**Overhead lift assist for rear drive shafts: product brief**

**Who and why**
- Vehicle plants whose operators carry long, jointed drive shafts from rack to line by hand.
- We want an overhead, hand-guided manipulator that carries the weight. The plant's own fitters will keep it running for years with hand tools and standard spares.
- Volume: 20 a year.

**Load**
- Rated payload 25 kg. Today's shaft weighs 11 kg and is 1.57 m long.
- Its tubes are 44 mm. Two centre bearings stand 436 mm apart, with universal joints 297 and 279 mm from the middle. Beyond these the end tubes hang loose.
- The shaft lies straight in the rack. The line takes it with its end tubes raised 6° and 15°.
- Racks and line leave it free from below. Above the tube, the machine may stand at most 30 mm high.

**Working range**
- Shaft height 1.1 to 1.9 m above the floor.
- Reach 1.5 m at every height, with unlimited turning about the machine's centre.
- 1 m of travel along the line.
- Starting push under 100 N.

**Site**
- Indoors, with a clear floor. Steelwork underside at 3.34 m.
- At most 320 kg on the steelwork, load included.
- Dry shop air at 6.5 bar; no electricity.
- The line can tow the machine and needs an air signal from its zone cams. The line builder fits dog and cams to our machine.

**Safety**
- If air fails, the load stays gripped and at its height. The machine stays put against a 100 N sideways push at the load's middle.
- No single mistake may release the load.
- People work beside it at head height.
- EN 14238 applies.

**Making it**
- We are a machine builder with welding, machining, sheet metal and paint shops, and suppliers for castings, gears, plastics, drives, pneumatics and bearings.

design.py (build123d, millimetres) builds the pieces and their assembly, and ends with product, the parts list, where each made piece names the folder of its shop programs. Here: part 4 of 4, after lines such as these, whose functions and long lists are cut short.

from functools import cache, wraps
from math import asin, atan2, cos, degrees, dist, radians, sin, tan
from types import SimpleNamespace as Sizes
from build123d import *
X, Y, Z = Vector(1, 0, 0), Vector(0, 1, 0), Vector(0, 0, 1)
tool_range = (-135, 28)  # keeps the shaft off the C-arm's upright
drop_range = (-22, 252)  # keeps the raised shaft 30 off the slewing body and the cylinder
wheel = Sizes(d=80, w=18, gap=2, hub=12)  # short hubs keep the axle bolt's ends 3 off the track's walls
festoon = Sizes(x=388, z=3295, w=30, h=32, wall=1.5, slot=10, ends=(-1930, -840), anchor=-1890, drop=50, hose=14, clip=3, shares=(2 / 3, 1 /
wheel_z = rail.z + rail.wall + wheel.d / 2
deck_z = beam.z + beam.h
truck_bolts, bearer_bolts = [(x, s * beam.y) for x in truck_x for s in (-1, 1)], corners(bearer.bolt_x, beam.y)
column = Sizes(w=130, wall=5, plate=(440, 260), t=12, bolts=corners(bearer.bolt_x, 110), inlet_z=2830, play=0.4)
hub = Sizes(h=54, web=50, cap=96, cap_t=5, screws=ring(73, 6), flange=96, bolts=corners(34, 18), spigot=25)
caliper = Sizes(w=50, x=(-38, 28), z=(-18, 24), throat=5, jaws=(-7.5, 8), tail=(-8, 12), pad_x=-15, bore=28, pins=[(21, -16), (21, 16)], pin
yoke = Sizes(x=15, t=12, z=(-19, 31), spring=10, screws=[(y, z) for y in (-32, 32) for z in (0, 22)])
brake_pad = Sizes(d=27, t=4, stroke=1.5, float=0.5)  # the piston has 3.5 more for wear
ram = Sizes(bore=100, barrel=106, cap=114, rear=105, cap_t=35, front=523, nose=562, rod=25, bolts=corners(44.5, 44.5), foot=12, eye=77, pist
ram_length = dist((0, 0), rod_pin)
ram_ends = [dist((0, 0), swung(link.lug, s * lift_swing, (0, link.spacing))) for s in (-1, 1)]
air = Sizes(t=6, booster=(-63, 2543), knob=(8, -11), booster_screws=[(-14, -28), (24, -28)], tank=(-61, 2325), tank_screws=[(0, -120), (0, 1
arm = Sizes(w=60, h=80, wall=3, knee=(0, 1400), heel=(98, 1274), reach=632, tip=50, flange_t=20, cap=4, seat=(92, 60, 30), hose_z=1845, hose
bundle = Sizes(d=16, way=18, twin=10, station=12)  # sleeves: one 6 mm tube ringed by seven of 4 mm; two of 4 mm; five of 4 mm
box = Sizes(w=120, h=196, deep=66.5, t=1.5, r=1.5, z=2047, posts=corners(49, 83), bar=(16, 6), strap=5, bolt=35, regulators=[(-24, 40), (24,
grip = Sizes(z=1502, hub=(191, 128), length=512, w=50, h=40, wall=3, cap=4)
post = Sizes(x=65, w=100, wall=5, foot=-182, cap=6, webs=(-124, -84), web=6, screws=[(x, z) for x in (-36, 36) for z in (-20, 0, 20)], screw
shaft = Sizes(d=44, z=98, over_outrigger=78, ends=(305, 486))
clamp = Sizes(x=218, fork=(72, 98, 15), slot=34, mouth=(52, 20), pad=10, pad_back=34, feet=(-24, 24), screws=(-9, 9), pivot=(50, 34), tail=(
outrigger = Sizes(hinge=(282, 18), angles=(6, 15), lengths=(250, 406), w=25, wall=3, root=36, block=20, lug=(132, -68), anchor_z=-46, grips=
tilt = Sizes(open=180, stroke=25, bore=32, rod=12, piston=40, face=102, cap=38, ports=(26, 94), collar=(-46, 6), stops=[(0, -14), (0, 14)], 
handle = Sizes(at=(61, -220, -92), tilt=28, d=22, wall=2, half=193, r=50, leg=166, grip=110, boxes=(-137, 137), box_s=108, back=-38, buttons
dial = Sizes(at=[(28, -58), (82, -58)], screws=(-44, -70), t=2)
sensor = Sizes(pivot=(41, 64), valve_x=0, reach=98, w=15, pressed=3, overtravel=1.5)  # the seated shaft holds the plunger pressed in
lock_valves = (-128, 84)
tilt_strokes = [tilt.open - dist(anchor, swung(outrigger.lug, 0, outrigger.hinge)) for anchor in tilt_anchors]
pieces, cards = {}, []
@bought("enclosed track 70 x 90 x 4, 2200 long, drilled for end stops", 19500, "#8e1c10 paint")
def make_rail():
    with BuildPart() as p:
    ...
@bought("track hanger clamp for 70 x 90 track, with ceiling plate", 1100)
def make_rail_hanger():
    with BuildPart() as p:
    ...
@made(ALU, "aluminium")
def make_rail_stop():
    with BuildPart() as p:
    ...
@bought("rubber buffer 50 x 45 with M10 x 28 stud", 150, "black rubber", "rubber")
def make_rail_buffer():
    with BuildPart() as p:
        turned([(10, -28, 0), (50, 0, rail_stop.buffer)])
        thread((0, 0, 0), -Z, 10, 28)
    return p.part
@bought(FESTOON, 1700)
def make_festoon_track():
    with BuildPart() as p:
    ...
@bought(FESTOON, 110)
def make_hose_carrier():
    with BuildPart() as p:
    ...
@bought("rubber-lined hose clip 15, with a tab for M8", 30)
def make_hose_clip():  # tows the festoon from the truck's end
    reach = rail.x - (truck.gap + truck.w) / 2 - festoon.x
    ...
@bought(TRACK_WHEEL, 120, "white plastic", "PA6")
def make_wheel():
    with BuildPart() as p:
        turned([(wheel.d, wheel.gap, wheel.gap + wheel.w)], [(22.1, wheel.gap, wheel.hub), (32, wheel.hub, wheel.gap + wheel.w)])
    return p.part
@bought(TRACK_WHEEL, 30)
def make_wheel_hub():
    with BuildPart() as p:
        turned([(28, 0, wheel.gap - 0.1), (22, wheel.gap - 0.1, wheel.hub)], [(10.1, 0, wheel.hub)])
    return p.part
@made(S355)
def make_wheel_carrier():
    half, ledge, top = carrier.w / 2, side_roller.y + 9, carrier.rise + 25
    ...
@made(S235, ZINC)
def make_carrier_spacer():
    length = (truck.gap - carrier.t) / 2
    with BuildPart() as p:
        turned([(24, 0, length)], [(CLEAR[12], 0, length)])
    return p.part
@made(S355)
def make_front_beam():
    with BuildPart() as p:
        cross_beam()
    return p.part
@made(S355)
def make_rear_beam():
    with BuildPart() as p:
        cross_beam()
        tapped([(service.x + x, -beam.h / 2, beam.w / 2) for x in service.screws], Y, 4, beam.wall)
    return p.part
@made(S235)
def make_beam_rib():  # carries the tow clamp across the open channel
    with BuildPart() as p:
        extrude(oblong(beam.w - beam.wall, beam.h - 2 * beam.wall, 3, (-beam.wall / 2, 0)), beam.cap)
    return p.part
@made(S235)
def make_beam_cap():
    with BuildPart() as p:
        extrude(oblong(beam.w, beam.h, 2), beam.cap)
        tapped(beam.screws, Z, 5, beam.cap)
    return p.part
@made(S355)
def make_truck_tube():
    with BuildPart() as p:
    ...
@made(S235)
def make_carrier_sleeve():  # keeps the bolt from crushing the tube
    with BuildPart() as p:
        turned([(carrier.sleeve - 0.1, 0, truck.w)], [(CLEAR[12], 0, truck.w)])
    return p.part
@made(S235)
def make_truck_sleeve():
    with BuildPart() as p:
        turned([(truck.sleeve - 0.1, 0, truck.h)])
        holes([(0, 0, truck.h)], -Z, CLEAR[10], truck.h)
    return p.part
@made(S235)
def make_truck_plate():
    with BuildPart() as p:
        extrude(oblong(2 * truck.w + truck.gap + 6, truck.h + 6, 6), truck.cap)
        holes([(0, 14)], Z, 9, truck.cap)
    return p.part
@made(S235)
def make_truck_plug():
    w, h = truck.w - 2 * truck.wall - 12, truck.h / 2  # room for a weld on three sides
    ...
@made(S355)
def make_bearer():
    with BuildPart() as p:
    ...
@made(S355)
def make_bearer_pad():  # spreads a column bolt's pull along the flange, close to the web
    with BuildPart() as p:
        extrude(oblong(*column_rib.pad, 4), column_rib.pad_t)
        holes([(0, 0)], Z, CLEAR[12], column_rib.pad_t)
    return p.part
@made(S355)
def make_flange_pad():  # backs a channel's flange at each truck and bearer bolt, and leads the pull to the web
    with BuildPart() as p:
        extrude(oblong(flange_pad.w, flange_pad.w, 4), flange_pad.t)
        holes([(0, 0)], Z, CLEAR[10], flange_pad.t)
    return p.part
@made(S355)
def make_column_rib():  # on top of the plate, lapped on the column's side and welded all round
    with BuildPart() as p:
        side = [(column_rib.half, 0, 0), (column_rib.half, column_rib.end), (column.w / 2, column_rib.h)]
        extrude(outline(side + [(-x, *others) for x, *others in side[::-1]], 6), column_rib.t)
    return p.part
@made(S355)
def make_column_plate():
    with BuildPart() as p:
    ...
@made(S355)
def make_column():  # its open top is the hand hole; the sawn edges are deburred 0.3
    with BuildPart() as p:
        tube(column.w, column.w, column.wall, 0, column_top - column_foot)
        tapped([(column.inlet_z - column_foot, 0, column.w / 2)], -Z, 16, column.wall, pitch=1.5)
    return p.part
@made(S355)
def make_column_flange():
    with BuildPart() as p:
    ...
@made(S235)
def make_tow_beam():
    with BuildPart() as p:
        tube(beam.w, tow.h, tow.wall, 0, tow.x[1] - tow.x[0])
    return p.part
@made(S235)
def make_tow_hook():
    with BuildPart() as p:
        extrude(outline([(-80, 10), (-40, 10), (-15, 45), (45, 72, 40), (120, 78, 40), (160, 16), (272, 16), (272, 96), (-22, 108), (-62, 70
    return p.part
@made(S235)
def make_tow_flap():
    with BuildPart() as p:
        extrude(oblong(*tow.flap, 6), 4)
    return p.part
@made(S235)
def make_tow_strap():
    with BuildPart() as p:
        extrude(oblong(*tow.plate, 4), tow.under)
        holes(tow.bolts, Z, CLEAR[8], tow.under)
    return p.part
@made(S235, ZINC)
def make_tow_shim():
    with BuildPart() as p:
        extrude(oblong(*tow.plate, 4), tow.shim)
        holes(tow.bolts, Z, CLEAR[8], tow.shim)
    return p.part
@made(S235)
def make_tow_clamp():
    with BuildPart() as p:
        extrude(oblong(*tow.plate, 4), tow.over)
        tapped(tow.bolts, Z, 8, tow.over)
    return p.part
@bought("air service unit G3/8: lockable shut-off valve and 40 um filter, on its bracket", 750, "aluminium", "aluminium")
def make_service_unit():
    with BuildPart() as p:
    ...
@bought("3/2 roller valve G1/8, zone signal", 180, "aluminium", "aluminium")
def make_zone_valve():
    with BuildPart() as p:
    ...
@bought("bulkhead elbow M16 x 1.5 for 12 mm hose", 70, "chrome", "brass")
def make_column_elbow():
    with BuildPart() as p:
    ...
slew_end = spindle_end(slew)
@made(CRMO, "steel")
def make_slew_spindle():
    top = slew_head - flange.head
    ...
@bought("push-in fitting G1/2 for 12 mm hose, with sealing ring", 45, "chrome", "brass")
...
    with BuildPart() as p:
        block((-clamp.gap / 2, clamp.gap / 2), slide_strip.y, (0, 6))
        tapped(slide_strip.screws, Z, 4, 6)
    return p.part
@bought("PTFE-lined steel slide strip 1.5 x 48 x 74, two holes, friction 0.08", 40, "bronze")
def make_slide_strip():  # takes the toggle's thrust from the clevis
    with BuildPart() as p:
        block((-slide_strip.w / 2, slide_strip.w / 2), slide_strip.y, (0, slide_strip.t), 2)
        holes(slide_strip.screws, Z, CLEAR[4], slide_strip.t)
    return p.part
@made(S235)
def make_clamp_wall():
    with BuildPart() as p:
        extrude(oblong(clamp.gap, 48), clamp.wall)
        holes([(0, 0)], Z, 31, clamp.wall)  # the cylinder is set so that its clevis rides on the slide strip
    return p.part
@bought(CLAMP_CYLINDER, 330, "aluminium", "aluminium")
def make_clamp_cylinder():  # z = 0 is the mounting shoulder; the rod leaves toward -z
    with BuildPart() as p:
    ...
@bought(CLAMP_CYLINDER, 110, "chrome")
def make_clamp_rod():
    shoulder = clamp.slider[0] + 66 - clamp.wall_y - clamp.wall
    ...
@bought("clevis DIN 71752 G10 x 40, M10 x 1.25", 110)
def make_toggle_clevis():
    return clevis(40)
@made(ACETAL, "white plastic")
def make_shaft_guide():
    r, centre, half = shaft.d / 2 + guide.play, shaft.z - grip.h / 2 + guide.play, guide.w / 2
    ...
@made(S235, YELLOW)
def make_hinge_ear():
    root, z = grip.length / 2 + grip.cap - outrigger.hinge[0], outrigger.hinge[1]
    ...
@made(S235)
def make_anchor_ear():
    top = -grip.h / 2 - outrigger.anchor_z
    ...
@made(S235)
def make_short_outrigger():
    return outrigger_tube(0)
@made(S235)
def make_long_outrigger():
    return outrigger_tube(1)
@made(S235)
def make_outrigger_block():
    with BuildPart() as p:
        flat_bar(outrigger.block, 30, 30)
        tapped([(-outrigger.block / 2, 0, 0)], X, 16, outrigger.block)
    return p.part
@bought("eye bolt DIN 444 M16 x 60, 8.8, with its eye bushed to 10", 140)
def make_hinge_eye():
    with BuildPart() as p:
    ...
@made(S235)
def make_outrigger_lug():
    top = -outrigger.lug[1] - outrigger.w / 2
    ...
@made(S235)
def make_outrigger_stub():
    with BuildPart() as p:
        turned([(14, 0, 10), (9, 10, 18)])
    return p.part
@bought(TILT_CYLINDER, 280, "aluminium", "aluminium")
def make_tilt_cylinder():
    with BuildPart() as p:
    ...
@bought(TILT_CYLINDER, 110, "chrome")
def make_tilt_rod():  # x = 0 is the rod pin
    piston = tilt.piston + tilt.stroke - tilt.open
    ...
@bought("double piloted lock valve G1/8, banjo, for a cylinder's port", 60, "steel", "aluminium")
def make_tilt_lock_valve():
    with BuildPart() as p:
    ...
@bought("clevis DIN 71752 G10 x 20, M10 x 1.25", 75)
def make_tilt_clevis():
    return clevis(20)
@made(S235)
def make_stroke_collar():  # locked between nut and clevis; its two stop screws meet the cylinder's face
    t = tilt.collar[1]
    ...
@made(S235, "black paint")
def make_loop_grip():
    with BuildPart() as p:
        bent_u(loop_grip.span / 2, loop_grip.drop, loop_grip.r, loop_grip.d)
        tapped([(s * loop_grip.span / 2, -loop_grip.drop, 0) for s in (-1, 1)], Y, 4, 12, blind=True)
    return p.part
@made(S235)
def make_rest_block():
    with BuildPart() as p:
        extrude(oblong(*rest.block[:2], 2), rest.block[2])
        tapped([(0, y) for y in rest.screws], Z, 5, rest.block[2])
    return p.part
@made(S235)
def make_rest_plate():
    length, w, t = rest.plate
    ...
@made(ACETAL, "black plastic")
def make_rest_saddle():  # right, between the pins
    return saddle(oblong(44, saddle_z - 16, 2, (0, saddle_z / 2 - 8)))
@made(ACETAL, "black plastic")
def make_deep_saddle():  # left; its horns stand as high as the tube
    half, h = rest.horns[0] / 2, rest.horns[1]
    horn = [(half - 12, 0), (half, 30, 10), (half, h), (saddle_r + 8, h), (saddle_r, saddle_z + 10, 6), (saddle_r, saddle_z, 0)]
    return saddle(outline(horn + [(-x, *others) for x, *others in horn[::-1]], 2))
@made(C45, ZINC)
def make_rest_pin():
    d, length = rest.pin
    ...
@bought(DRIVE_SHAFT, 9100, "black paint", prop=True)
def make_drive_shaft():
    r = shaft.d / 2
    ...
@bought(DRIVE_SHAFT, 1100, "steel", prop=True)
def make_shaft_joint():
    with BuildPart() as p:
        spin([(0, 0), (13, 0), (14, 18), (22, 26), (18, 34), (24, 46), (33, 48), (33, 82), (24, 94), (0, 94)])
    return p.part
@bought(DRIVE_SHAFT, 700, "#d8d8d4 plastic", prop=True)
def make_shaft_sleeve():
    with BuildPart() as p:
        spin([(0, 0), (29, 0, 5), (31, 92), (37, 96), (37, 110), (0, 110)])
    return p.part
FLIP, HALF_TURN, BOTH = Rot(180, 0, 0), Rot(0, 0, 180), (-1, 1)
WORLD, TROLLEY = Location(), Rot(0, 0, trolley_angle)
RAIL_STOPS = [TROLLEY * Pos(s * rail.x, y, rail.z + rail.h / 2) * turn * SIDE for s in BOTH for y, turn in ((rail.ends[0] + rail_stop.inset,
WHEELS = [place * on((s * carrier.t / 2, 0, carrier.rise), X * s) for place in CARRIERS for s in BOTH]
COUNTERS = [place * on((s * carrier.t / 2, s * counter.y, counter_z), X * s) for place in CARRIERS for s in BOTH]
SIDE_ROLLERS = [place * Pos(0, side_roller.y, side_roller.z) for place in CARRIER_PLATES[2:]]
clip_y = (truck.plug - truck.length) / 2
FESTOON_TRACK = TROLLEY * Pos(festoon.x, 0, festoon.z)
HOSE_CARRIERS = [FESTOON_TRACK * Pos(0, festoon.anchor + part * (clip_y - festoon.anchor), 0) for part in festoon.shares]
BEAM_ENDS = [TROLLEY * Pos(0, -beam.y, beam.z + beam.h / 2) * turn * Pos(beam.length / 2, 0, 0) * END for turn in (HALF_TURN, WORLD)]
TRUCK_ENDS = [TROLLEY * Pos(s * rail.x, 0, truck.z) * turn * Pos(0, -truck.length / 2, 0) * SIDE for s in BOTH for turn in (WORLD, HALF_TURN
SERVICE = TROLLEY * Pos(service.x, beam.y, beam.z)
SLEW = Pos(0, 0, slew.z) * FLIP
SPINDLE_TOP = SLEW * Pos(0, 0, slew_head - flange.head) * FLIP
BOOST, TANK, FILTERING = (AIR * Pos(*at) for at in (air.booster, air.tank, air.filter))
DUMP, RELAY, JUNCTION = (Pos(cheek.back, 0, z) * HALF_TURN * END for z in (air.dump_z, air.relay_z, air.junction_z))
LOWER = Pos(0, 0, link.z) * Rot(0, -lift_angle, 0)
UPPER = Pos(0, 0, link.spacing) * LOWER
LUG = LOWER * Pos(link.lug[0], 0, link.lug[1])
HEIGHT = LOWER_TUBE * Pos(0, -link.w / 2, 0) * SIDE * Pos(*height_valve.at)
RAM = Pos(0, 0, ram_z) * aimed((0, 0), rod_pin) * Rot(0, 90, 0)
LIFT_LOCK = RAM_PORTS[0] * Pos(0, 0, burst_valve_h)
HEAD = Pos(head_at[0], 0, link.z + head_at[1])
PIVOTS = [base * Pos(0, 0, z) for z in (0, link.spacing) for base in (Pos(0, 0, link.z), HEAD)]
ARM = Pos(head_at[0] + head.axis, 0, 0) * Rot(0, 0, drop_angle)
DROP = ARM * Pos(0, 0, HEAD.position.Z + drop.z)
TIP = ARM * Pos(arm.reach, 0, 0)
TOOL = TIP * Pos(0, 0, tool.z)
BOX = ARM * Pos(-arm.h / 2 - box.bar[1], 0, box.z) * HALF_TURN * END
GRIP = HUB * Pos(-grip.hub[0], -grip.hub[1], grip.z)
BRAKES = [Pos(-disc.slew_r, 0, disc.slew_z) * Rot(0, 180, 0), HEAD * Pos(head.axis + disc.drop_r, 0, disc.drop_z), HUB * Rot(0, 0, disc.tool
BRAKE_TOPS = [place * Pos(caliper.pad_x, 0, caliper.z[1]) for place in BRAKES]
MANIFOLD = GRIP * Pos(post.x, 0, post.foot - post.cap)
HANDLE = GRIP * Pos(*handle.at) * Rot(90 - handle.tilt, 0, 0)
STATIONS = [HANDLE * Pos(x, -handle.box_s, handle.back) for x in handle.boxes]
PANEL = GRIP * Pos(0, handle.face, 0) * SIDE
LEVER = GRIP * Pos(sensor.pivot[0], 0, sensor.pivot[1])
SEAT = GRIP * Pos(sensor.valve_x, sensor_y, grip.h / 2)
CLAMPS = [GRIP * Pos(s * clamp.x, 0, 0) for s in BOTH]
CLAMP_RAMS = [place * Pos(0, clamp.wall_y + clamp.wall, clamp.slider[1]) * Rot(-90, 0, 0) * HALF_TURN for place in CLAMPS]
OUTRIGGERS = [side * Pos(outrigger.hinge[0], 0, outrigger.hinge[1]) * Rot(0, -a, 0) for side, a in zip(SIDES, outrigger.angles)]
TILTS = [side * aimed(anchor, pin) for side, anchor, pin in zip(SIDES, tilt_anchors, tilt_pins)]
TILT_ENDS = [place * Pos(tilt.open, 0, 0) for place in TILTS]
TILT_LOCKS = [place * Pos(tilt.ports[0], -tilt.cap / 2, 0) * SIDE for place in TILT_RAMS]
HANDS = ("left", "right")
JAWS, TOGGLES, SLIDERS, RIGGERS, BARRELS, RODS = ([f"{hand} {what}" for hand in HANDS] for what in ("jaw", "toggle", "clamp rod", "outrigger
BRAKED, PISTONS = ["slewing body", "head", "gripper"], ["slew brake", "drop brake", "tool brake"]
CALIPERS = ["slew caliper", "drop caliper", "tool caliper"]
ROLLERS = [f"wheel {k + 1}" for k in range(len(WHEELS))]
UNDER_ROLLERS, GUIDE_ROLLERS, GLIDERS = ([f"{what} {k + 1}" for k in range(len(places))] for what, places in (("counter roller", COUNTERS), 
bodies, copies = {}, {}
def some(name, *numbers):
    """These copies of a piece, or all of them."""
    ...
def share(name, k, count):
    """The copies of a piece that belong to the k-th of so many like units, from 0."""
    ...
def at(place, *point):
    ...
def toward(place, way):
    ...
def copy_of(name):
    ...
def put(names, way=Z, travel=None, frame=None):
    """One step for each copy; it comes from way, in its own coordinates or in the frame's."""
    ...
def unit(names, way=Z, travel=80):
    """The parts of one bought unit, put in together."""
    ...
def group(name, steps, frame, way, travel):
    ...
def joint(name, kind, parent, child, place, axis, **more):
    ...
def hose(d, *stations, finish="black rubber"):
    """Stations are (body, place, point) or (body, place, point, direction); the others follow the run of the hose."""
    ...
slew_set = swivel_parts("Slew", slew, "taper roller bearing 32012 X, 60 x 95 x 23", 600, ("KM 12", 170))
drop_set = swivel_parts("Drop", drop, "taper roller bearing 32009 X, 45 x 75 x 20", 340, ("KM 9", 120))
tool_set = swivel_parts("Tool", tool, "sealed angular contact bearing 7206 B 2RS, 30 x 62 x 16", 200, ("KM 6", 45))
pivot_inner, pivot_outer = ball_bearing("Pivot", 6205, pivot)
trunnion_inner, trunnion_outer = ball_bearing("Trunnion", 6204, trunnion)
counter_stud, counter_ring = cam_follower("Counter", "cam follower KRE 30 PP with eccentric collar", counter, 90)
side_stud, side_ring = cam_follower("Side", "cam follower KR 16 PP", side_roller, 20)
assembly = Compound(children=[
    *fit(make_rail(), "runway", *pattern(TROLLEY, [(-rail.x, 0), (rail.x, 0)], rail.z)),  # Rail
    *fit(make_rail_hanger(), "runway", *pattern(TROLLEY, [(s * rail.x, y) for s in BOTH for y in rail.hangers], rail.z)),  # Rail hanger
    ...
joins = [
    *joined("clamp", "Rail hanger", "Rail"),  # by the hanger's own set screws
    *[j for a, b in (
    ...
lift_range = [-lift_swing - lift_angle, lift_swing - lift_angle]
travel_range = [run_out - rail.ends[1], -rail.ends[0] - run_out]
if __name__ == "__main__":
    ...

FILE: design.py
    joints = [
        joint("travel", "slide", "runway", "trolley", TROLLEY * Pos(0, 0, wheel_z), -Y, range=travel_range),
        *[joint(name, "hinge", "trolley", name, Pos(place.position) * TROLLEY, X) for name, place in zip(ROLLERS, WHEELS)],
        *[joint(name, "hinge", "trolley", name, place, Z) for name, place in zip(UNDER_ROLLERS + GUIDE_ROLLERS, COUNTERS + SIDE_ROLLERS)],
        *[joint(name, "slide", "runway", name, place, -Y, range=[part * end for end in travel_range]) for name, place, part in zip(GLIDERS, HOSE_CARRIERS, festoon.shares)],
        joint("slew", "hinge", "trolley", "slewing body", SLEW, -Z),
        joint("lift", "hinge", "slewing body", "lower link", PIVOTS[0], -Y, range=lift_range),
        joint("head pivot", "hinge", "lower link", "head", PIVOTS[1], -Y),
        joint("upper pivot", "hinge", "slewing body", "upper link", PIVOTS[2], -Y),
        joint("trunnion", "hinge", "slewing body", "lift barrel", RAM, -Y),
        joint("lift stroke", "slide", "lift barrel", "lift rod", RAM * Pos(0, 0, ram.front), Z, range=[end - ram_length for end in ram_ends]),
        joint("drop swivel", "hinge", "head", "C-arm", DROP, Z, range=drop_range),
        joint("tool swivel", "hinge", "C-arm", "gripper", TOOL, Z, range=tool_range),
        # The piston's pad meets the disc first; then the caliper slides along its pins, against its springs, until the far pad bears.
        *[joint(name, "slide", body, name, place * Pos(caliper.pins[0][0], 0, 0), Z, range=[0, brake_pad.float]) for name, body, place in zip(CALIPERS, BRAKED, BRAKES)],
        *[joint(name, "slide", body, name, place, -Z, range=[0, brake_pad.stroke], after={body: brake_pad.float}) for name, body, place in zip(PISTONS, CALIPERS, BRAKE_TOPS)],
        # Lever and plunger rise above their drawn place only once the shaft is lifted out
        joint("sensor", "hinge", "gripper", "sensor lever", LEVER * Pos(0, sensor_y, 0), -Y, range=[degrees(s / (sensor.pivot[0] - sensor.valve_x)) for s in (-sensor.pressed, sensor.overtravel)], holds_by="load"),
        joint("plunger", "slide", "gripper", "plunger", SEAT * Pos(0, 0, 30), Z, range=[-sensor.overtravel, sensor.pressed]),
    ]
    loops = [
        {"between": ["upper link", "head"], "at": at(PIVOTS[3]), "axis": tuple(Y)},
        {"between": ["lift rod", "lower link"], "at": at(LUG), "axis": tuple(Y)},
    ]
    followers = [{"joint": "plunger", "between": ["Seat plunger-1", "Sensor lever-1"], "toward": 1}]
    couples = [{"follows": name, "drive": "travel", "ratio": part, "cable": True} for name, part in zip(GLIDERS, festoon.shares)]
    springs = [{"copy": name, "from": [CALIPERS[k // 2], at(copy_of(name).place)], "to": [BRAKED[k // 2], at(copy_of(name).place, 0, 0, yoke.spring)]} for k, name in enumerate(some("Caliper spring"))]
    drives = [  # lift: 7854 mm2 on a lever of 130 mm at 11 and 12 bar, less 5% for the seals; brakes: their springs; the others work at 8 bar
        {"joint": "lift", "by": ["Lift cylinder-1", "Lift rod-1"], "rated": 1060, "peak": 1160, "speed": 30},
        *[{"joint": name, "by": share("Brake cylinder", k, 3) + share("Brake piston", k, 3), "rated": 2000, "peak": 2000, "speed": 20} for k, name in enumerate(PISTONS)],
    ]
    for k, hand in enumerate(HANDS):
        joints += [
            joint(f"{hand} clamp", "slide", "gripper", SLIDERS[k], CLAMP_RAMS[k], -Z, range=[0, clamp.stroke]),
            joint(JAWS[k], "hinge", "gripper", JAWS[k], CLAMPS[k] * Pos(0, *clamp.pivot), X),
            joint(TOGGLES[k], "hinge", SLIDERS[k], TOGGLES[k], CLAMPS[k] * Pos(0, *clamp.slider), X),
            joint(RIGGERS[k], "hinge", "gripper", RIGGERS[k], OUTRIGGERS[k], -Y, range=[-outrigger.angles[k], 0]),
            joint(BARRELS[k], "hinge", "gripper", BARRELS[k], TILTS[k], -Y),
            joint(RODS[k], "slide", BARRELS[k], RODS[k], TILTS[k] * Pos(90, 0, 0), X, range=[-tilt_strokes[k], 0]),
        ]
        loops += [
            {"between": [TOGGLES[k], JAWS[k]], "at": at(CLAMPS[k], 0, *clamp.tail), "axis": tuple(X)},
            {"between": [RODS[k], RIGGERS[k]], "at": at(TILT_ENDS[k]), "axis": tuple(Y)},
        ]
        drives += [
            {"joint": f"{hand} clamp", "by": share("Clamp cylinder", k, 2) + share("Clamp rod", k, 2), "rated": 500, "peak": 550, "speed": 40},
            {"joint": RIGGERS[k], "by": share("Tilt cylinder", k, 2) + share("Tilt rod", k, 2), "rated": 33, "peak": 36, "speed": 20},
        ]
    stops = [
        *[{"joint": "travel", "at": end, "between": [f"Wheel carrier-{k}", f"Rail buffer-{k}"]} for end, k in zip(travel_range, (2, 1))],
        *[{"joint": "lift", "at": end, "between": ["Lift rod-1", buffer]} for end, buffer in zip(lift_range, some("Lift buffer"))],
        *[{"joint": "drop swivel", "at": end, "between": ["Stop arm-1", buffer]} for end, buffer in zip(drop_range, some("Drop buffer", 2, 1))],
        *[{"joint": "tool swivel", "at": end, "between": [f"Hub bracket-{k}", f"Swivel bumper-{k}"]} for k, end in enumerate(tool_range, 1)],
        *[{"joint": name, "at": 0, "between": [f"Caliper-{k}", f"Caliper yoke-{k}"]} for k, name in enumerate(CALIPERS, 1)],
        *[{"joint": CALIPERS[k], "at": brake_pad.float, "between": [f"Brake pad-{k + 1}", f"{swivel} disc-1"]} for k, swivel in enumerate(("Slew", "Drop", "Tool"))],
        *[{"joint": RIGGERS[k], "at": -outrigger.angles[k], "between": [f"{size} stop screw-1", f"Tilt cylinder-{k + 1}"]} for k, size in enumerate(("Long", "Short"))],
    ]

    # Air only, no electric supply. Shop air, 6.5 bar: festoon, service unit (lock-out), column, spindle bore, rotary joint, filter-regulator, booster.
    # Boosted air, 12 bar: tank, dump valve, and from there 12 mm to the relay and 8 mm to the junction block, which feeds the valve box.
    # Lift: relay, lock valve, burst valve, rear chamber. The logic block sends one balance regulator's pressure (about 6.7 bar empty, 9 with 25 kg) to the relay's dome.
    # The dome fills freely and empties through the throttle, set so that the relay exhausts 350 Nl/min at most and the burst valve stays open on changeover.
    # Lock pilot: the sequence valve passes the run line to the lift's lock valve only above 10 bar behind the dump valve, when the relay already holds the balance pressure.
    # Run line, 6.5 bar: filter-regulator, stop button on the handlebar, the dump valve's pilot and the sequence valve's inlet.
    # The stop button, lock-out, loss of shop air or a torn bundle vents it: the tank is shut off, all lines behind it exhaust, the springs apply the three brakes,
    # and lock valves hold the lift, clamps and outriggers. For service the arm is let down by the lock valve's bleed, and the tank emptied by its drain cock.
    # Brake line, 12 bar from the logic block: releases all three brakes. Gripper supply, 8 bar from the logic block: manifold, clamps, tilt cylinders, buttons, seat valve.
    # Bundle from junction block to valve box: 6 mm 12 bar; 4 mm balance pilot, stop feed, run line, lock pilot, brake line, height signal, and a spare.
    # Bundle from valve box to manifold: 6 mm 8 bar; 4 mm stop feed, run line, load signal, brake signal, brake line, balance gauge, height signal.
    # Left button box: stop, release, grip. Right: outriggers, release, selector for the brakes. Shut clamps and a seated shaft give the load signal.
    # The zone valves are tripped by cams of the assembly line and signal to it through the service unit
    # Tubes that share a sleeve (both bundles, and to each lock valve, signal valve, button box and button) are one hose each
    T, B, L, U, C, A, G = "trolley", "slewing body", "lower link", "upper link", "lift barrel", "C-arm", "gripper"

    def station_inlet(k):
        return [(G, STATIONS[k], (-BOTH[k] * handle.inlet[0], y, handle.inlet[1]), -Y) for y in (60, 48)]

    cables = [
        hose(festoon.hose, ("runway", FESTOON_TRACK, (0, festoon.anchor, -festoon.drop), Y),
             *[(body, place, (0, y, -festoon.drop - sag), (0, 1, dip)) for body, place in zip(GLIDERS[::-1], HOSE_CARRIERS[::-1]) for y, sag, dip in ((-45, 14, 1), (-12, 0, 0), (12, 0, 0), (45, 14, -1))],
             (T, TROLLEY, (festoon.x, clip_y - 12, deck_z - 11), Y), (T, TROLLEY, (festoon.x, clip_y + 10, deck_z - 11), Y), (T, TROLLEY, (300, -310, 3030)), (T, TROLLEY, (155, -290, 2997)),
             (T, TROLLEY, (-10, -280, 3056)), (T, TROLLEY, (-100, -243, 3150)), (T, TROLLEY, (-120, -165, 3190)), (T, TROLLEY, (-200, -40, 3228)), (T, TROLLEY, (-300, 120, 3190)),
             (T, TROLLEY, (-325, 245, 3150)), (T, TROLLEY, (-335, 262, 3060)), (T, SERVICE, (64, 46, -50), -X), finish="#b89c68 rubber"),
        hose(12, (T, SERVICE, (-84, 46, -50), -X), (T, SERVICE, (-122, 5, -45), -Y), (T, SERVICE, (-70, -36, -28)), (T, SERVICE, (10, -36, 5)), (T, TROLLEY, (-395, 190, 3110)),
             (T, TROLLEY, (-250, 185, 3105)), (T, TROLLEY, (-178, 100, 3116)), (T, TROLLEY, (-170, 20, 3106)), (T, TROLLEY, (-155, 0, 3046)), (T, TROLLEY, (-114, 0, 2965)), (T, TROLLEY, (-86, 0, column.inlet_z + 34), -Z)),
        hose(12, (T, TROLLEY, (-51, 0, column.inlet_z), X), (T, SPINDLE_TOP, (0, 0, 20), -Z)),
        *[hose(4, (T, place, (x, -44, 18), -Y), (T, place, (x / 3, -60, 18), -Y)) for place in BEAM_ENDS for x in (-6, 6)],
        *[hose(bundle.twin, (T, place, (0, -60, 18), -Y), (T, TROLLEY, (s * 558, -172, 3015), Y), (T, TROLLEY, (s * 558, -139, 3050), Z), (T, TROLLEY, (s * 500, -165, 3120), X * -s),
               (T, TROLLEY, (s * 50 - 394, -170, 3120), X * -s), (T, TROLLEY, (s * 6 - 394, -120, 3138), Y), (T, TROLLEY, (s * 6 - 394, 100, 3138), Y), (T, TROLLEY, (s * 6 - 420, 150, 3075), -Z),
               (T, SERVICE, (38, 24, -50 - 7 * s), Y)) for place, s in zip(BEAM_ENDS, BOTH)],
        hose(12, (B, SLEW, (-35, 0, slew_end + rotary_port), -X), (B, SLEW, (-96, 0, slew_end + rotary_port), -X), (B, WORLD, (-132, 42, 2522), Y), (B, WORLD, (-80, 135, 2450)), (B, WORLD, (-70, 140, 2300)), (B, WORLD, (-100, 80, 2140)), (B, WORLD, (-150, 0, 2028)),
             (B, WORLD, (-235, -70, 2110)), (B, FILTERING, (-68, -40, 23), Y)),
        hose(10, (B, FILTERING, (37, -4, 23), X), (B, WORLD, (-95, -86, 2310), X), (B, WORLD, (-50, -86, 2310), X), (B, WORLD, (35, -96, 2314)), (B, WORLD, (100, -102, 2352)), (B, WORLD, (118, -106, 2425)),
             (B, WORLD, (108, -116, 2530)), (B, WORLD, (72, -118, 2599)), (B, BOOST, (39, 66, 40), -X)),
        hose(10, (B, BOOST, (-9, -52, 64), -Y), (B, TANK, (air.tank_axis[0], 114, air.tank_axis[1]), -Y)),
        hose(12, (B, TANK * Pos(tank_outlet), (0, 0, -14), -Z), (B, DUMP, (45, 0, 28), -X)),
        hose(12, (B, DUMP, (0, 36, 28), Y), (B, RELAY, (0, -42, 28), Y)),
        *[hose(d, (B, DUMP, (-45, 0, z), -X), (B, RELAY, (-135, 5, z), Y), (B, JUNCTION, (-45, -9, z), X)) for d, z in ((8, 34), (4, 14))],
        hose(12, (B, RELAY, (-45, 0, 34), -X), (B, WORLD, (-75, 98, 2355), X), (B, WORLD, (40, 95, 2360)), (L, LOWER, (200, 60, 42)), (L, LOWER, (280, 60, 28)), (L, LOWER, (310, 66, -30)),
             (C, LOWER, (250, 100, -95)), (C, LIFT_LOCK, (0, -32, 24), Y)),
        hose(8, (L, LOWER, (310, 42, 62), -X), (L, LOWER, (204, 115, 33)), (L, LOWER, (136, 155, -2)), (C, LIFT_LOCK, (-54, 0, 24), X)),
        hose(4, (B, RELAY, (0, 66, 28), Y), (B, JUNCTION, (0, -36, 28), Y)),
        hose(4, (B, FILTERING, (37, 10, 9), X), (B, WORLD, (-138, -80, 2370)), (B, JUNCTION, (45, -9, 34), -X)),
        hose(6, (B, JUNCTION, (-16, 36, 38), Y), (B, WORLD, (-146, 13, 2528)), (B, BRAKE_TOPS[0], (0, 0, caliper.cylinder + 14), -Z)),
        hose(bundle.d, (B, JUNCTION, (12, 36, 31), Y), (B, WORLD, (-158, -38, 2565)), (B, WORLD, (-200, -75, 2630)), (B, WORLD, (-150, -95, 2680)), (B, WORLD, (-60, -100, 2692)), (B, WORLD, (46, -100, 2642)), (B, WORLD, (112, -95, 2530)),
             (B, WORLD, (122, -85, 2420)), (L, LOWER, (165, -50, 68)), (L, LOWER, (235, 0, 69)), (L, LOWER, (310, 42, 62)), (L, LOWER, (480, 40, 30)), (L, LOWER, (710, 40, 25)), (L, LOWER, (772, 45, -50)), (L, WORLD, (750, 120, 2161)),
             (L, WORLD, (790, 190, 2050)), (A, WORLD, (888, 215, 1975)), (A, WORLD, (988, 185, 1923)), (A, BOX, (box.glands[1] + 54, -box.h / 2 - 52, box.deep / 2 + 10), (-5, 0, -1)), (A, BOX, (box.glands[1], -box.h / 2, box.deep / 2), Y), (A, BOX, (box.glands[1], -42, box.deep / 2), Y)),
        hose(bundle.station, (B, JUNCTION, (45, -9, 12), X), (B, WORLD, (-118, -84, 2418), -Z), (B, WORLD, (-82, -86, 2381), X), (B, WORLD, (-40, -86, 2381), X), (B, WORLD, (10, -87, 2380)), (B, WORLD, (60, -82, 2402)),
             (U, UPPER, (160, -38, 12), X), (U, UPPER, (560, -38, 2), X)),
        hose(6, (U, UPPER, (560, -36, 4), X), (U, UPPER, (850, -36, 4), X),
             ("head", HEAD, (0, -45, 100)), ("head", HEAD, (60, -38, 98)), ("head", HEAD, (105, 25, 102)), ("head", HEAD, (165, 35, 88)), ("head", BRAKE_TOPS[1], (0, 0, caliper.cylinder + 14), -Z)),
        *[hose(4, (U, UPPER, (560, -40, 2 * s), X), (U, UPPER, (588, -80, 3 * s - 10)), (U, UPPER, (608, -118, 4 * s - 33)),
               (L, HEIGHT, (-60, 34 + 5 * s, 50)), (L, HEIGHT, (-38, 31 + 6 * s, 12), X)) for s in BOTH],
        hose(14, (A, BOX, (14, 57.5, 16), Y + Z), (A, BOX, (0, box.loop[0], box.deep - 6), Z), (A, BOX, (0, box.loop[0] + 10, box.deep + 70)), (A, BOX, (0, 46, box.deep + 108), -Y),
             (A, BOX, (0, box.loop[1] + 6, box.deep + 70)), (A, BOX, (0, box.loop[1], box.deep + 4), -Z), (A, BOX, (0, box.loop[1], 45.5), -Z)),
        *[hose(4, (A, BOX, (x, y - 31.5, 19.5), -Y), (A, BOX, (x, box.logic[1] + 18, 19.5), -Y)) for x, y in box.regulators],
        hose(bundle.d, (A, BOX, (box.glands[0], -42, box.deep / 2), -Y), (A, BOX, (box.glands[0], -box.h / 2 - 6, box.deep / 2), -Y), (A, ARM, (-38.5, 0, arm.hose_z), X - Z), (A, ARM, (0, 0, 1740), -Z), (A, ARM, (4, 0, arm.knee[1] + 10)),
             (A, ARM, (arm.heel[0] + 10, 0, arm.heel[1] + 4)), (A, ARM, (240, 0, arm.heel[1] - 20), X), (A, TIP, (-54, 0, arm.heel[1] - 20), X), (A, TIP, (0, 0, arm.heel[1] + 34), Z), (G, TOOL, (0, 0, hub.h - 2), Z),
             (G, GRIP, (grip.hub[0] - 40, grip.hub[1] - 32, -27), (-5, -4, 0)), (G, GRIP, (60, 62, -26)), (G, GRIP, (-20, 58, -24), -X), (G, GRIP, (-72, 54, -76), -Z), (G, GRIP, (-40, 44, -160)), (G, MANIFOLD, (-36, 36, -17), X)),
        hose(6, (G, MANIFOLD, (46, 25, -18), Y), (G, GRIP, (100, 62, -192)), (G, GRIP, (70, 105, -150)), (G, GRIP, (100, 180, -55)), (G, BRAKE_TOPS[2], (-4, 22, caliper.cylinder + 36)), (G, BRAKE_TOPS[2], (0, 0, caliper.cylinder + 14), -Z)),
        hose(bundle.twin, (G, MANIFOLD, (-22, -19, -13), -X), (G, GRIP, (0, -32, -165), Z), (G, GRIP, (14, -34, -50), Z), (G, GRIP, (-22, -32, -2), -X), (G, GRIP, (-130, -31, -16)), (G, GRIP, (-172, -34, 1), -X),
             (G, GRIP, (-205, -36, -21)), (BARRELS[0], TILT_LOCKS[0], (-24, 0, 18), X)),
        hose(bundle.twin, (G, MANIFOLD, (60, -17, -8), X), (G, GRIP, (158, -26, -160), Z), (G, GRIP, (126, -33, -45), Z), (G, GRIP, (165, -33, 4), X), (G, GRIP, (208, -36, -20)), (BARRELS[1], TILT_LOCKS[1], (-24, 0, 18), X)),
        *[hose(4, (body, valve, (32, 0, 18), X), (body, valve, (54, 0, 29), X), (body, valve, (tilt.ports[1] - tilt.ports[0], 0, 14), -Z)) for body, valve in zip(BARRELS, TILT_LOCKS)],
        *[hose(bundle.twin, (G, MANIFOLD, (x, 25, -10), Y), (G, GRIP, (post.x + x - 12, 64, -174 + 3 * s)), (G, GRIP, (x - 18, 74, -110 + 4 * s)), (G, GRIP, (valve / 2, 88, -20)), (G, GRIP, (valve - 6 * s, 9, 28), -Y)) for x, valve, s in zip((15, 30), lock_valves, BOTH)],
        *[hose(6, (G, GRIP, (valve + s * dx, 9, 28), Y), (G, ram_place, (s * 70, 30 + dx, z - 40)), (G, ram_place, (s * 22, 54, z)), (G, ram_place, (0, 32, z), -Y)) for valve, s, ram_place in zip(lock_valves, BOTH, CLAMP_RAMS) for dx, z in ((10, 9), (2, 79))],
        *[hose(4, (G, SEAT, (0, 21, 16 + 6 * s), Y), (G, GRIP, (-18, 20, 38 + 2 * s), -X)) for s in BOTH],
        hose(bundle.twin, (G, GRIP, (-18, 20, 38), -X), (G, GRIP, (-50, -14, 40), -Y), (G, GRIP, (-50, -46, 2), -Z), (G, GRIP, (-22, -10, -120)), (G, GRIP, (-4, 8, -185)), (G, MANIFOLD, (-22, 12, -16), X)),
        hose(bundle.station, (G, MANIFOLD, (-22, -5, -25), -X), (G, GRIP, (-16, -48, -198)), (G, GRIP, (8, -140, -150)), (G, HANDLE, (handle.ties[0] + 6, 0, -tie_reach), -X), *station_inlet(0)),
        hose(bundle.station, (G, MANIFOLD, (60, -5, -25), X), (G, GRIP, (168, -50, -195)), (G, GRIP, (114, -145, -125)), (G, HANDLE, (handle.ties[1] - 1, 0, -tie_reach), X), *station_inlet(1)),
        *[hose(4, (G, place, (-s * handle.inlet[0], 48, handle.inlet[1] + y / 8), -Y), (G, place, (-s * 15, y + 6, handle.inlet[1] + 2 + y / 8), -Y), (G, place, (-s * 7, y - 6, 32), (s * 7, -2, 2))) for place, s in zip(STATIONS, BOTH) for y in handle.buttons],
        *[hose(6, (G, PANEL, (x, z, -24), -Z), (G, GRIP, (x + 50 * s, -150, -45)), (G, GRIP, (x + 55 * s, -90, -110)), (G, GRIP, (x + 20 * s, -65, -195)), (G, MANIFOLD, (19 + 25 * s, -25, -24), Y)) for (x, z), s in zip(dial.at, BOTH)],
    ]

    def pivot_steps(name, k, count, travel):
        """A pin through its boss; then, from each side, the housing with its bearing, its screws, the cap and the bolt."""
        steps = put(share(f"{name} pin", k, count), travel=travel)
        for n in (2 * k + 1, 2 * k + 2):
            rings = some(f"{name} outer ring", n) + some(f"{name} inner ring", n)
            steps += group(f"{name.lower()} bearing {n}", put(some(f"{name} housing", n)) + unit(rings, -Z, 30), copy_of(rings[0]).place, Z, 40)
            steps += put(share(f"{name} screw", n - 1, 2 * count)) + put(some(f"{name} cap", n)) + put(some(f"{name} bolt", n))
        return steps

    def brake_steps(k):
        def own(name):
            return share(name, k, 3)
        steps = put(own("Caliper")) + put(own("Caliper bush")) + put(some("Brake pad", k + 1), -X, 50)
        steps += group(f"{PISTONS[k]} cylinder", unit(own("Brake cylinder") + own("Brake piston")) + put(some("Brake pad", k + 4)), BRAKES[k], Z, 40) + put(own("Brake screw"))
        steps += put(own("Caliper yoke"), travel=30) + put(own("Caliper spring"), X, 30) + put(own("Caliper bolt"))
        return group(f"{PISTONS[k]} caliper", steps, BRAKES[k], X, 70) + put(own("Yoke screw"))

    def bumper_steps(n):
        return put(some("Stop pin", n), -Z) + put(some("Swivel bumper", n))

    def bearer_bolt_steps(n, x):
        """The bolt hangs in its pad as both go into the channel."""
        steps = put(some("Flange pad", n)) + put(some("Bearer bolt", n))
        return [group(f"padded bolt {n}", steps, WORLD, Z, 38)[0], {"put": [f"@padded bolt {n}"], "path": [[0, 0, 38], toward(TROLLEY, X * (x / 3))]}]

    def carrier_steps(k):
        steps = put(share("Wheel carrier", k, 4)) + [s for n in (2 * k + 1, 2 * k + 2) for s in unit(some("Wheel hub", n) + bodies[ROLLERS[n - 1]])] + put(share("Wheel bolt", k, 4)) + put(share("Wheel nut", k, 4))
        steps += [s for n in (2 * k + 1, 2 * k + 2) for s in unit(some("Counter stud", n) + some("Counter roller", n), travel=40)] + put(share("Counter nut", k, 4))
        steps += unit(some("Side stud", k - 1) + some("Side roller", k - 1), travel=100) if k > 1 else []
        return group(f"carrier {k + 1}", steps, WORLD, Z, 80) + put(share("Carrier spacer", k, 4), -Z, 60, WORLD) + put(share("Carrier bolt", k, 4)) + put(share("Carrier nut", k, 4))

    def side_steps(k):
        """One clamp and one outrigger."""
        def own(name):
            return share(name, k, 2)
        hand, place = HANDS[k], CLAMPS[k]
        toggle = put(own("Toggle clevis")) + put(own("Toggle link"), X, 40) + put(some("Clevis pin", k + 1)) + put(some("Clevis nut", k + 1))
        rigger = put(("Short outrigger", "Long outrigger")[k]) + put(own("Outrigger block"), -X) + put(own("Outrigger lug"), -Y) + put(own("Outrigger stub")) + put(own("Rest block"))
        rigger += group(f"{hand} hinge eye", put(own("Hinge eye")) + put(own("Hinge nut"), -Z, 45), OUTRIGGERS[k], -X, 40) + put(own("Loop grip"), Y) + put(own("Grip screw"))
        seat = put(own("Rest plate")) + (put("Rest pin", -Z) + put("Pin screw") if k else []) + put(("Deep saddle", "Rest saddle")[k], Y, 80) + put(own("Saddle screw"))
        rigger += group(f"{hand} rest", seat, OUTRIGGERS[k], Z, 40) + put(own("Rest screw"))
        tilter = unit(own("Tilt cylinder") + own("Tilt rod")) + put(some("Rod nut", k + 3), travel=40) + put(own("Stroke collar"), travel=40) + put(own("Tilt clevis"), -Z, 40)
        tilter += put(("Long stop screw", "Short stop screw")[k]) + put(own("Collar nut"))
        frame = put(own("Fork pad")) + put(own("Clamp cheek"), X, 30) + put(own("Clamp bed"), travel=30) + put(own("Clamp wall")) + put(own("Slide strip"), -Y, 90) + put(own("Strip screw"), travel=70)
        return (group(f"{hand} clamp frame", frame, place, Z, 70) + put(own("Clamp screw"), travel=60)
                + unit(own("Clamp cylinder") + own("Clamp rod"), travel=70) + put(own("Nose nut"), travel=45) + put(some("Rod nut", k + 1), travel=30)
                + [group(f"{hand} toggle set", toggle, place, -Y, 25)[0], {"put": [f"@{hand} toggle set"], "path": [[0, -20, 0], [0, 0, 90]]}]
                + put(own("Clamp fork"), Z, 40) + put(own("Fork screw"), travel=110)
                + group(f"{hand} outrigger set", rigger, OUTRIGGERS[k], X, 50) + put(some("Ear pin", k + 1)) + put(some("Ear nut", k + 1))
                + group(f"{hand} tilt set", tilter, TILTS[k], -Z, 60) + put(some("Ear pin", k + 3)) + put(some("Ear nut", k + 3)) + put(some("Clevis pin", k + 3)) + put(some("Clevis nut", k + 3))
                + put(own("Tilt lock valve")))

    def jaw_steps(k):
        def own(name):
            return share(name, k, 2)
        jaw = put(own("Jaw hub")) + [s for name in ("Jaw prong", "Jaw bush") for s in put(own(name)[:1], -Z) + put(own(name)[1:])] + put(own("Jaw cushion"))
        return group(f"{HANDS[k]} jaw set", jaw, WORLD, Z, 60) + put(own("Jaw pin")) + put(own("Jaw nut")) + put(own("Toggle spacer"), Y, 40, WORLD) + put(own("Toggle pin")) + put(own("Toggle nut"))

    def outward(name, frame, axis, travel=30):
        """Pairs of plates, each from its own side."""
        return [s for k, copy in enumerate(some(name)) for s in put([copy], axis * BOTH[k % 2], travel, frame)]

    trolley_steps = (
        put("Front beam") + put("Beam cap") + put("Bearer", Y) + group("rear beam set", put("Rear beam") + put("Beam rib", -X), WORLD, -Z, 60)
        + [s for k in range(4) for s in group(f"truck side {k + 1}", put(share("Truck tube", k, 4)) + put(share("Truck sleeve", k, 4)) + put(share("Carrier sleeve", k, 4)), WORLD, Z, 60)]
        + [s for k, place in enumerate(TRUCK_ENDS) for s in group(f"truck end {k + 1}", put(share("Truck plate", k, 4)) + put(share("Truck plug", k, 4), -Z), place, Z, 40)] + put("Hose clip", -Z) + put("Plug bolt")
        + put("Truck bolt") + [s for n, (x, _) in enumerate(bearer_bolts, 1) for s in bearer_bolt_steps(n, x)]
        + [{"put": [name], "path": [[0, 0, -30], toward(TROLLEY, Y * -60)]} for name in some("Flange pad")[len(bearer_bolts):] + some("Beam nut")]
        + [s for k in range(4) for s in carrier_steps(k)]
        + group("tow arm", put("Tow beam") + put("Tow hook") + put("Tow flap") + put("Tow shim", -Z), WORLD, -Z, 60) + put("Tow clamp", travel=80) + put("Tow strap") + put("Tow bolt")
        + put("Service unit", -Z, 60) + put("Service screw") + put("Zone valve") + put("Zone screw")
        + group("hanging column", put("Column") + put("Column plate", travel=100) + put("Column rib", Y) + put("Column flange") + put("Column elbow"), WORLD, -Z, 160)
        + put(some("Bearer pad", 1, 2), -X) + put(some("Bearer pad", 3, 4), X) + put("Column bolt") + [{"put": [name], "path": [[0, 0, 24], toward(TROLLEY, X * (x / 3))]} for name, (x, _) in zip(some("Column nut"), column.bolts)])
    body_steps = (
        put("Slew housing") + put("Body roof") + outward("Body cheek", WORLD, Y) + put("Body back", -Z) + put("Body front") + put("Caliper bracket", X)
        + put("Slew circlip", -Z, 50) + put("Slew cup", -Z, 50) + put("Slew cone", -Z, 50) + put("Slew seal")
        + group("slew spindle set", put("Spindle flange") + put("Slew spindle", -Z, 180) + put("Spindle screw") + put("Spindle fitting"), WORLD, Z, 160)
        + put("Slew sleeve", travel=35) + put("Slew tab washer") + put("Slew nut") + unit(["Rotary stem-1", "Rotary body-1"], travel=30))
    head_steps = (
        put("Drop housing") + put("Head deck", X, 100) + outward("Head cheek", WORLD, Y) + put("Head front")
        + put("Drop circlip", -Z, 50) + put("Drop cup", -Z, 50) + put(some("Drop cone", 1), -Z, 50) + put(some("Drop seal", 1)))
    lower_steps = put("Lower link") + put("Link crank", X, 40) + put(some("Link boss", 1, 2)) + put("Rod lug", -Y, 30) + put("Stop block") + put("Height valve") + put("Height screw")
    ram_steps = (
        unit(["Lift cylinder-1", "Lift rod-1", *some("Lift buffer")]) + group("cylinder eye", put("Cylinder arm") + put("Trunnion boss") + put("Cylinder foot"), RAM, -Z, 40) + put("Foot screw")
        + put("Eye nut", travel=55) + put("Rod eye", travel=50) + put("Burst valve") + put("Lift lock valve", travel=30) + put("Silencer"))
    box_steps = put("Valve box") + put("Balance regulator", travel=80) + put("Logic block", travel=80) + put("Valve screw") + put(some("Grommet", 1, 2))
    arm_steps = (
        put("Drop tube") + put("Arm flange") + put("Knee tube", X, 40) + put("Reach tube", X, 40) + put("Arm cap") + put("Tool seat")
        + put("Drop spindle", travel=30) + put("Neck bolt", travel=26) + group("drop disc set", put("Drop disc") + put("Stop arm"), WORLD, Z, 170) + put("Disc screw")
        + put("Hose liner") + put("Tool spindle", travel=30) + group("tool disc set", put("Tool disc") + bumper_steps(1) + bumper_steps(2), WORLD, Z, 100) + put("Tool bolt")
        + put("Box bar", -Z) + put("Box strap") + put("Strap screw") + group("valve box set", box_steps, BOX, Z, 40) + put("Lid spacer") + put("Box lid") + put("Lid screw") + put(some("Grommet", 3, 4))
        + group("head set", head_steps, WORLD, Z, 150) + put(some("Drop cone", 2), -Z, 120) + put(some("Drop seal", 2), travel=120) + put("Drop sleeve", travel=120) + put("Drop tab washer", travel=120) + put("Drop nut", travel=120))
    handle_steps = (
        put("Handle arm") + put("Handle mount", -Z) + put("Handlebar", -Y, 40, WORLD) + put("Hand grip")
        + [s for n in (1, 2) for s in group(f"station stem {n}", put(some("Box stem", n)) + put(some("Handle plate", n)), HANDLE, -Y, 30)] + put("Stem cap", X) + put("Stem screw")
        + [{"put": [name], "in_place": "tied"} for name in some("Cable tie")]
        + unit(["Button box-1", "Button lid-1"]) + unit(["Selector box-1", "Button lid-2"]) + put("Station screw") + put("Stop button") + put("Black button") + put("Green button") + put("Selector")
        + group("dial set", put("Dial panel") + put("Dial") + put("Dial nut", travel=40), PANEL, Z, 50) + put("Panel screw"))
    hub_steps = put("Tool housing") + outward("Hub web", WORLD, Z) + put("Hub bracket", X, 30)
    gripper_steps = (
        put("Gripper beam") + put("Gripper cap") + put("Gripper post", X, 30) + put("Post cap") + group("hub", hub_steps, WORLD, Y, 40) + put("Sensor post")
        + put("Hinge ear", X) + put("Anchor ear", -Y) + put("Vent screw")
        + put("Tool cup", -Z, 32) + put("Tool cone", -Z, 32)
        + put("Manifold", -Z) + put("Manifold screw") + put("Clamp lock valve") + put("Lock screw") + unit(["Seat valve-1", "Seat plunger-1"]) + put("Seat screw") + put("Sensor lever", Y) + put("Lever pin"))
    order = (
        [{"put": some("Rail")}] + put(some("Rail hanger", 1, 3), -Y, 300) + put(some("Rail hanger", 2, 4), Y, 300) + group("trolley set", trolley_steps, TROLLEY, Y, 1100)
        + [s for n, place in enumerate(RAIL_STOPS, 1) for s in group(f"rail stop {n}", put(some("Rail stop", n)) + put(some("Rail buffer", n)), place, -Z, 100)] + put("Stop bolt") + put("Stop nut", travel=35)
        + unit(["Festoon track-1", *some("Hose carrier")], -X)
        + put("Slew disc", -Z) + group("slewing body set", body_steps, WORLD, -Z, 60) + put("Flange bolt") + brake_steps(0)
        + group("upper link set", put("Upper link") + put(some("Link boss", 3, 4)), WORLD, X, 120) + pivot_steps("Pivot", 2, 4, 170)
        + group("lower link set", lower_steps, LOWER, X, 120) + pivot_steps("Pivot", 0, 4, 170)
        + group("C-arm set", arm_steps, WORLD, X, 120) + pivot_steps("Pivot", 1, 4, 170) + pivot_steps("Pivot", 3, 4, 170)
        + group("lift cylinder set", ram_steps, WORLD, -Z, 140) + pivot_steps("Trunnion", 0, 1, 170) + put("Rod pin") + put(some("Trunnion cap", 3)) + put(some("Trunnion bolt", 3)) + put("Rod guard") + put("Guard screw")
        + put("Air plate") + unit(["Booster-1", "Booster knob-1"]) + put("Booster screw") + unit(["Filter regulator-1", "Filter knob-1"]) + put("Filter screw") + put("Tank") + put("Tank screw") + put("Relay valve") + put("Relay screw") + put("Junction block") + put("Dump valve") + put("Junction screw")
        + group("head bracket set", put("Bracket foot") + put("Head bracket", X), WORLD, X, 70) + put("Bracket screw") + brake_steps(1) + put("Drop buffer", travel=25)
        + put("Rear padding") + put("Front padding")
        + group("gripper frame", gripper_steps, WORLD, Z, 70) + put("Tool nut") + put("Hub cap") + put("Hub screw") + put("Plate grommet") + brake_steps(2)
        + side_steps(0) + side_steps(1) + put("Shaft guide", Y) + put("Guide screw") + group("handlebar set", handle_steps, WORLD, -Y, 40) + put("Mount screw")
        + unit(["Drive shaft-1", "Shaft joint-1", "Shaft sleeve-1"], travel=120) + jaw_steps(0) + jaw_steps(1))

    haul = 700

    product = {
        "name": "Overhead pneumatic lift assist with drive shaft gripper",
        "yearly": 20,
        "pieces": pieces,
        "bodies": bodies,
        "joins": joins,
        "joints": joints,
        "loops": loops,
        "stops": stops,
        "followers": followers,
        "couples": couples,
        "springs": springs,
        "drives": drives,
        "tools": [{"on": "Gripper beam-1", "at": at(GRIP, post.x, 0, shaft.z), "payload_kg": 25}],
        "carries": [{"on": some("Shaft guide"), "newtons": 250}],
        "cables": cables,
        "order": order,
        "show": [
            {"move": {"lift": -30, "left clamp": clamp.stroke, "right clamp": clamp.stroke, **{name: -angle for name, angle in zip(RIGGERS, outrigger.angles)}}, "seconds": 1.2},
            {"move": {"left clamp": 0, "right clamp": 0, "left outrigger": 0, "right outrigger": 0}, "seconds": 0.8},
            {"move": {"lift": -5, "travel": haul, **dict.fromkeys(ROLLERS, degrees(2 * haul / wheel.d)), "slew": -50, "drop swivel": 150, "tool swivel": -90}, "seconds": 2},
            {"move": {"lift": 22}, "seconds": 1},
            {"move": {**dict.fromkeys(PISTONS, brake_pad.stroke), **dict.fromkeys(CALIPERS, brake_pad.float), "left clamp": clamp.stroke, "right clamp": clamp.stroke}, "seconds": 0.5},
            {"move": {**dict.fromkeys(PISTONS + CALIPERS, 0), "left clamp": 0, "right clamp": 0}, "seconds": 0.5},
            {"move": {"lift": 0, "travel": 0, **dict.fromkeys(ROLLERS, 0), "slew": 0, "drop swivel": 0, "tool swivel": 0}, "seconds": 2},
        ],
        "stands": False,
        "mounted": some("Rail hanger") + some("Festoon track"),
        "spec": {
            "grams": 236000,
            "flows": [{"of": "air", "bar": 6.5, "in": at(SPINDLE_TOP, 0, 0, 18), "out": at(SLEW, -33, 0, slew_end + rotary_port), "bore": 8}],
        },
    }
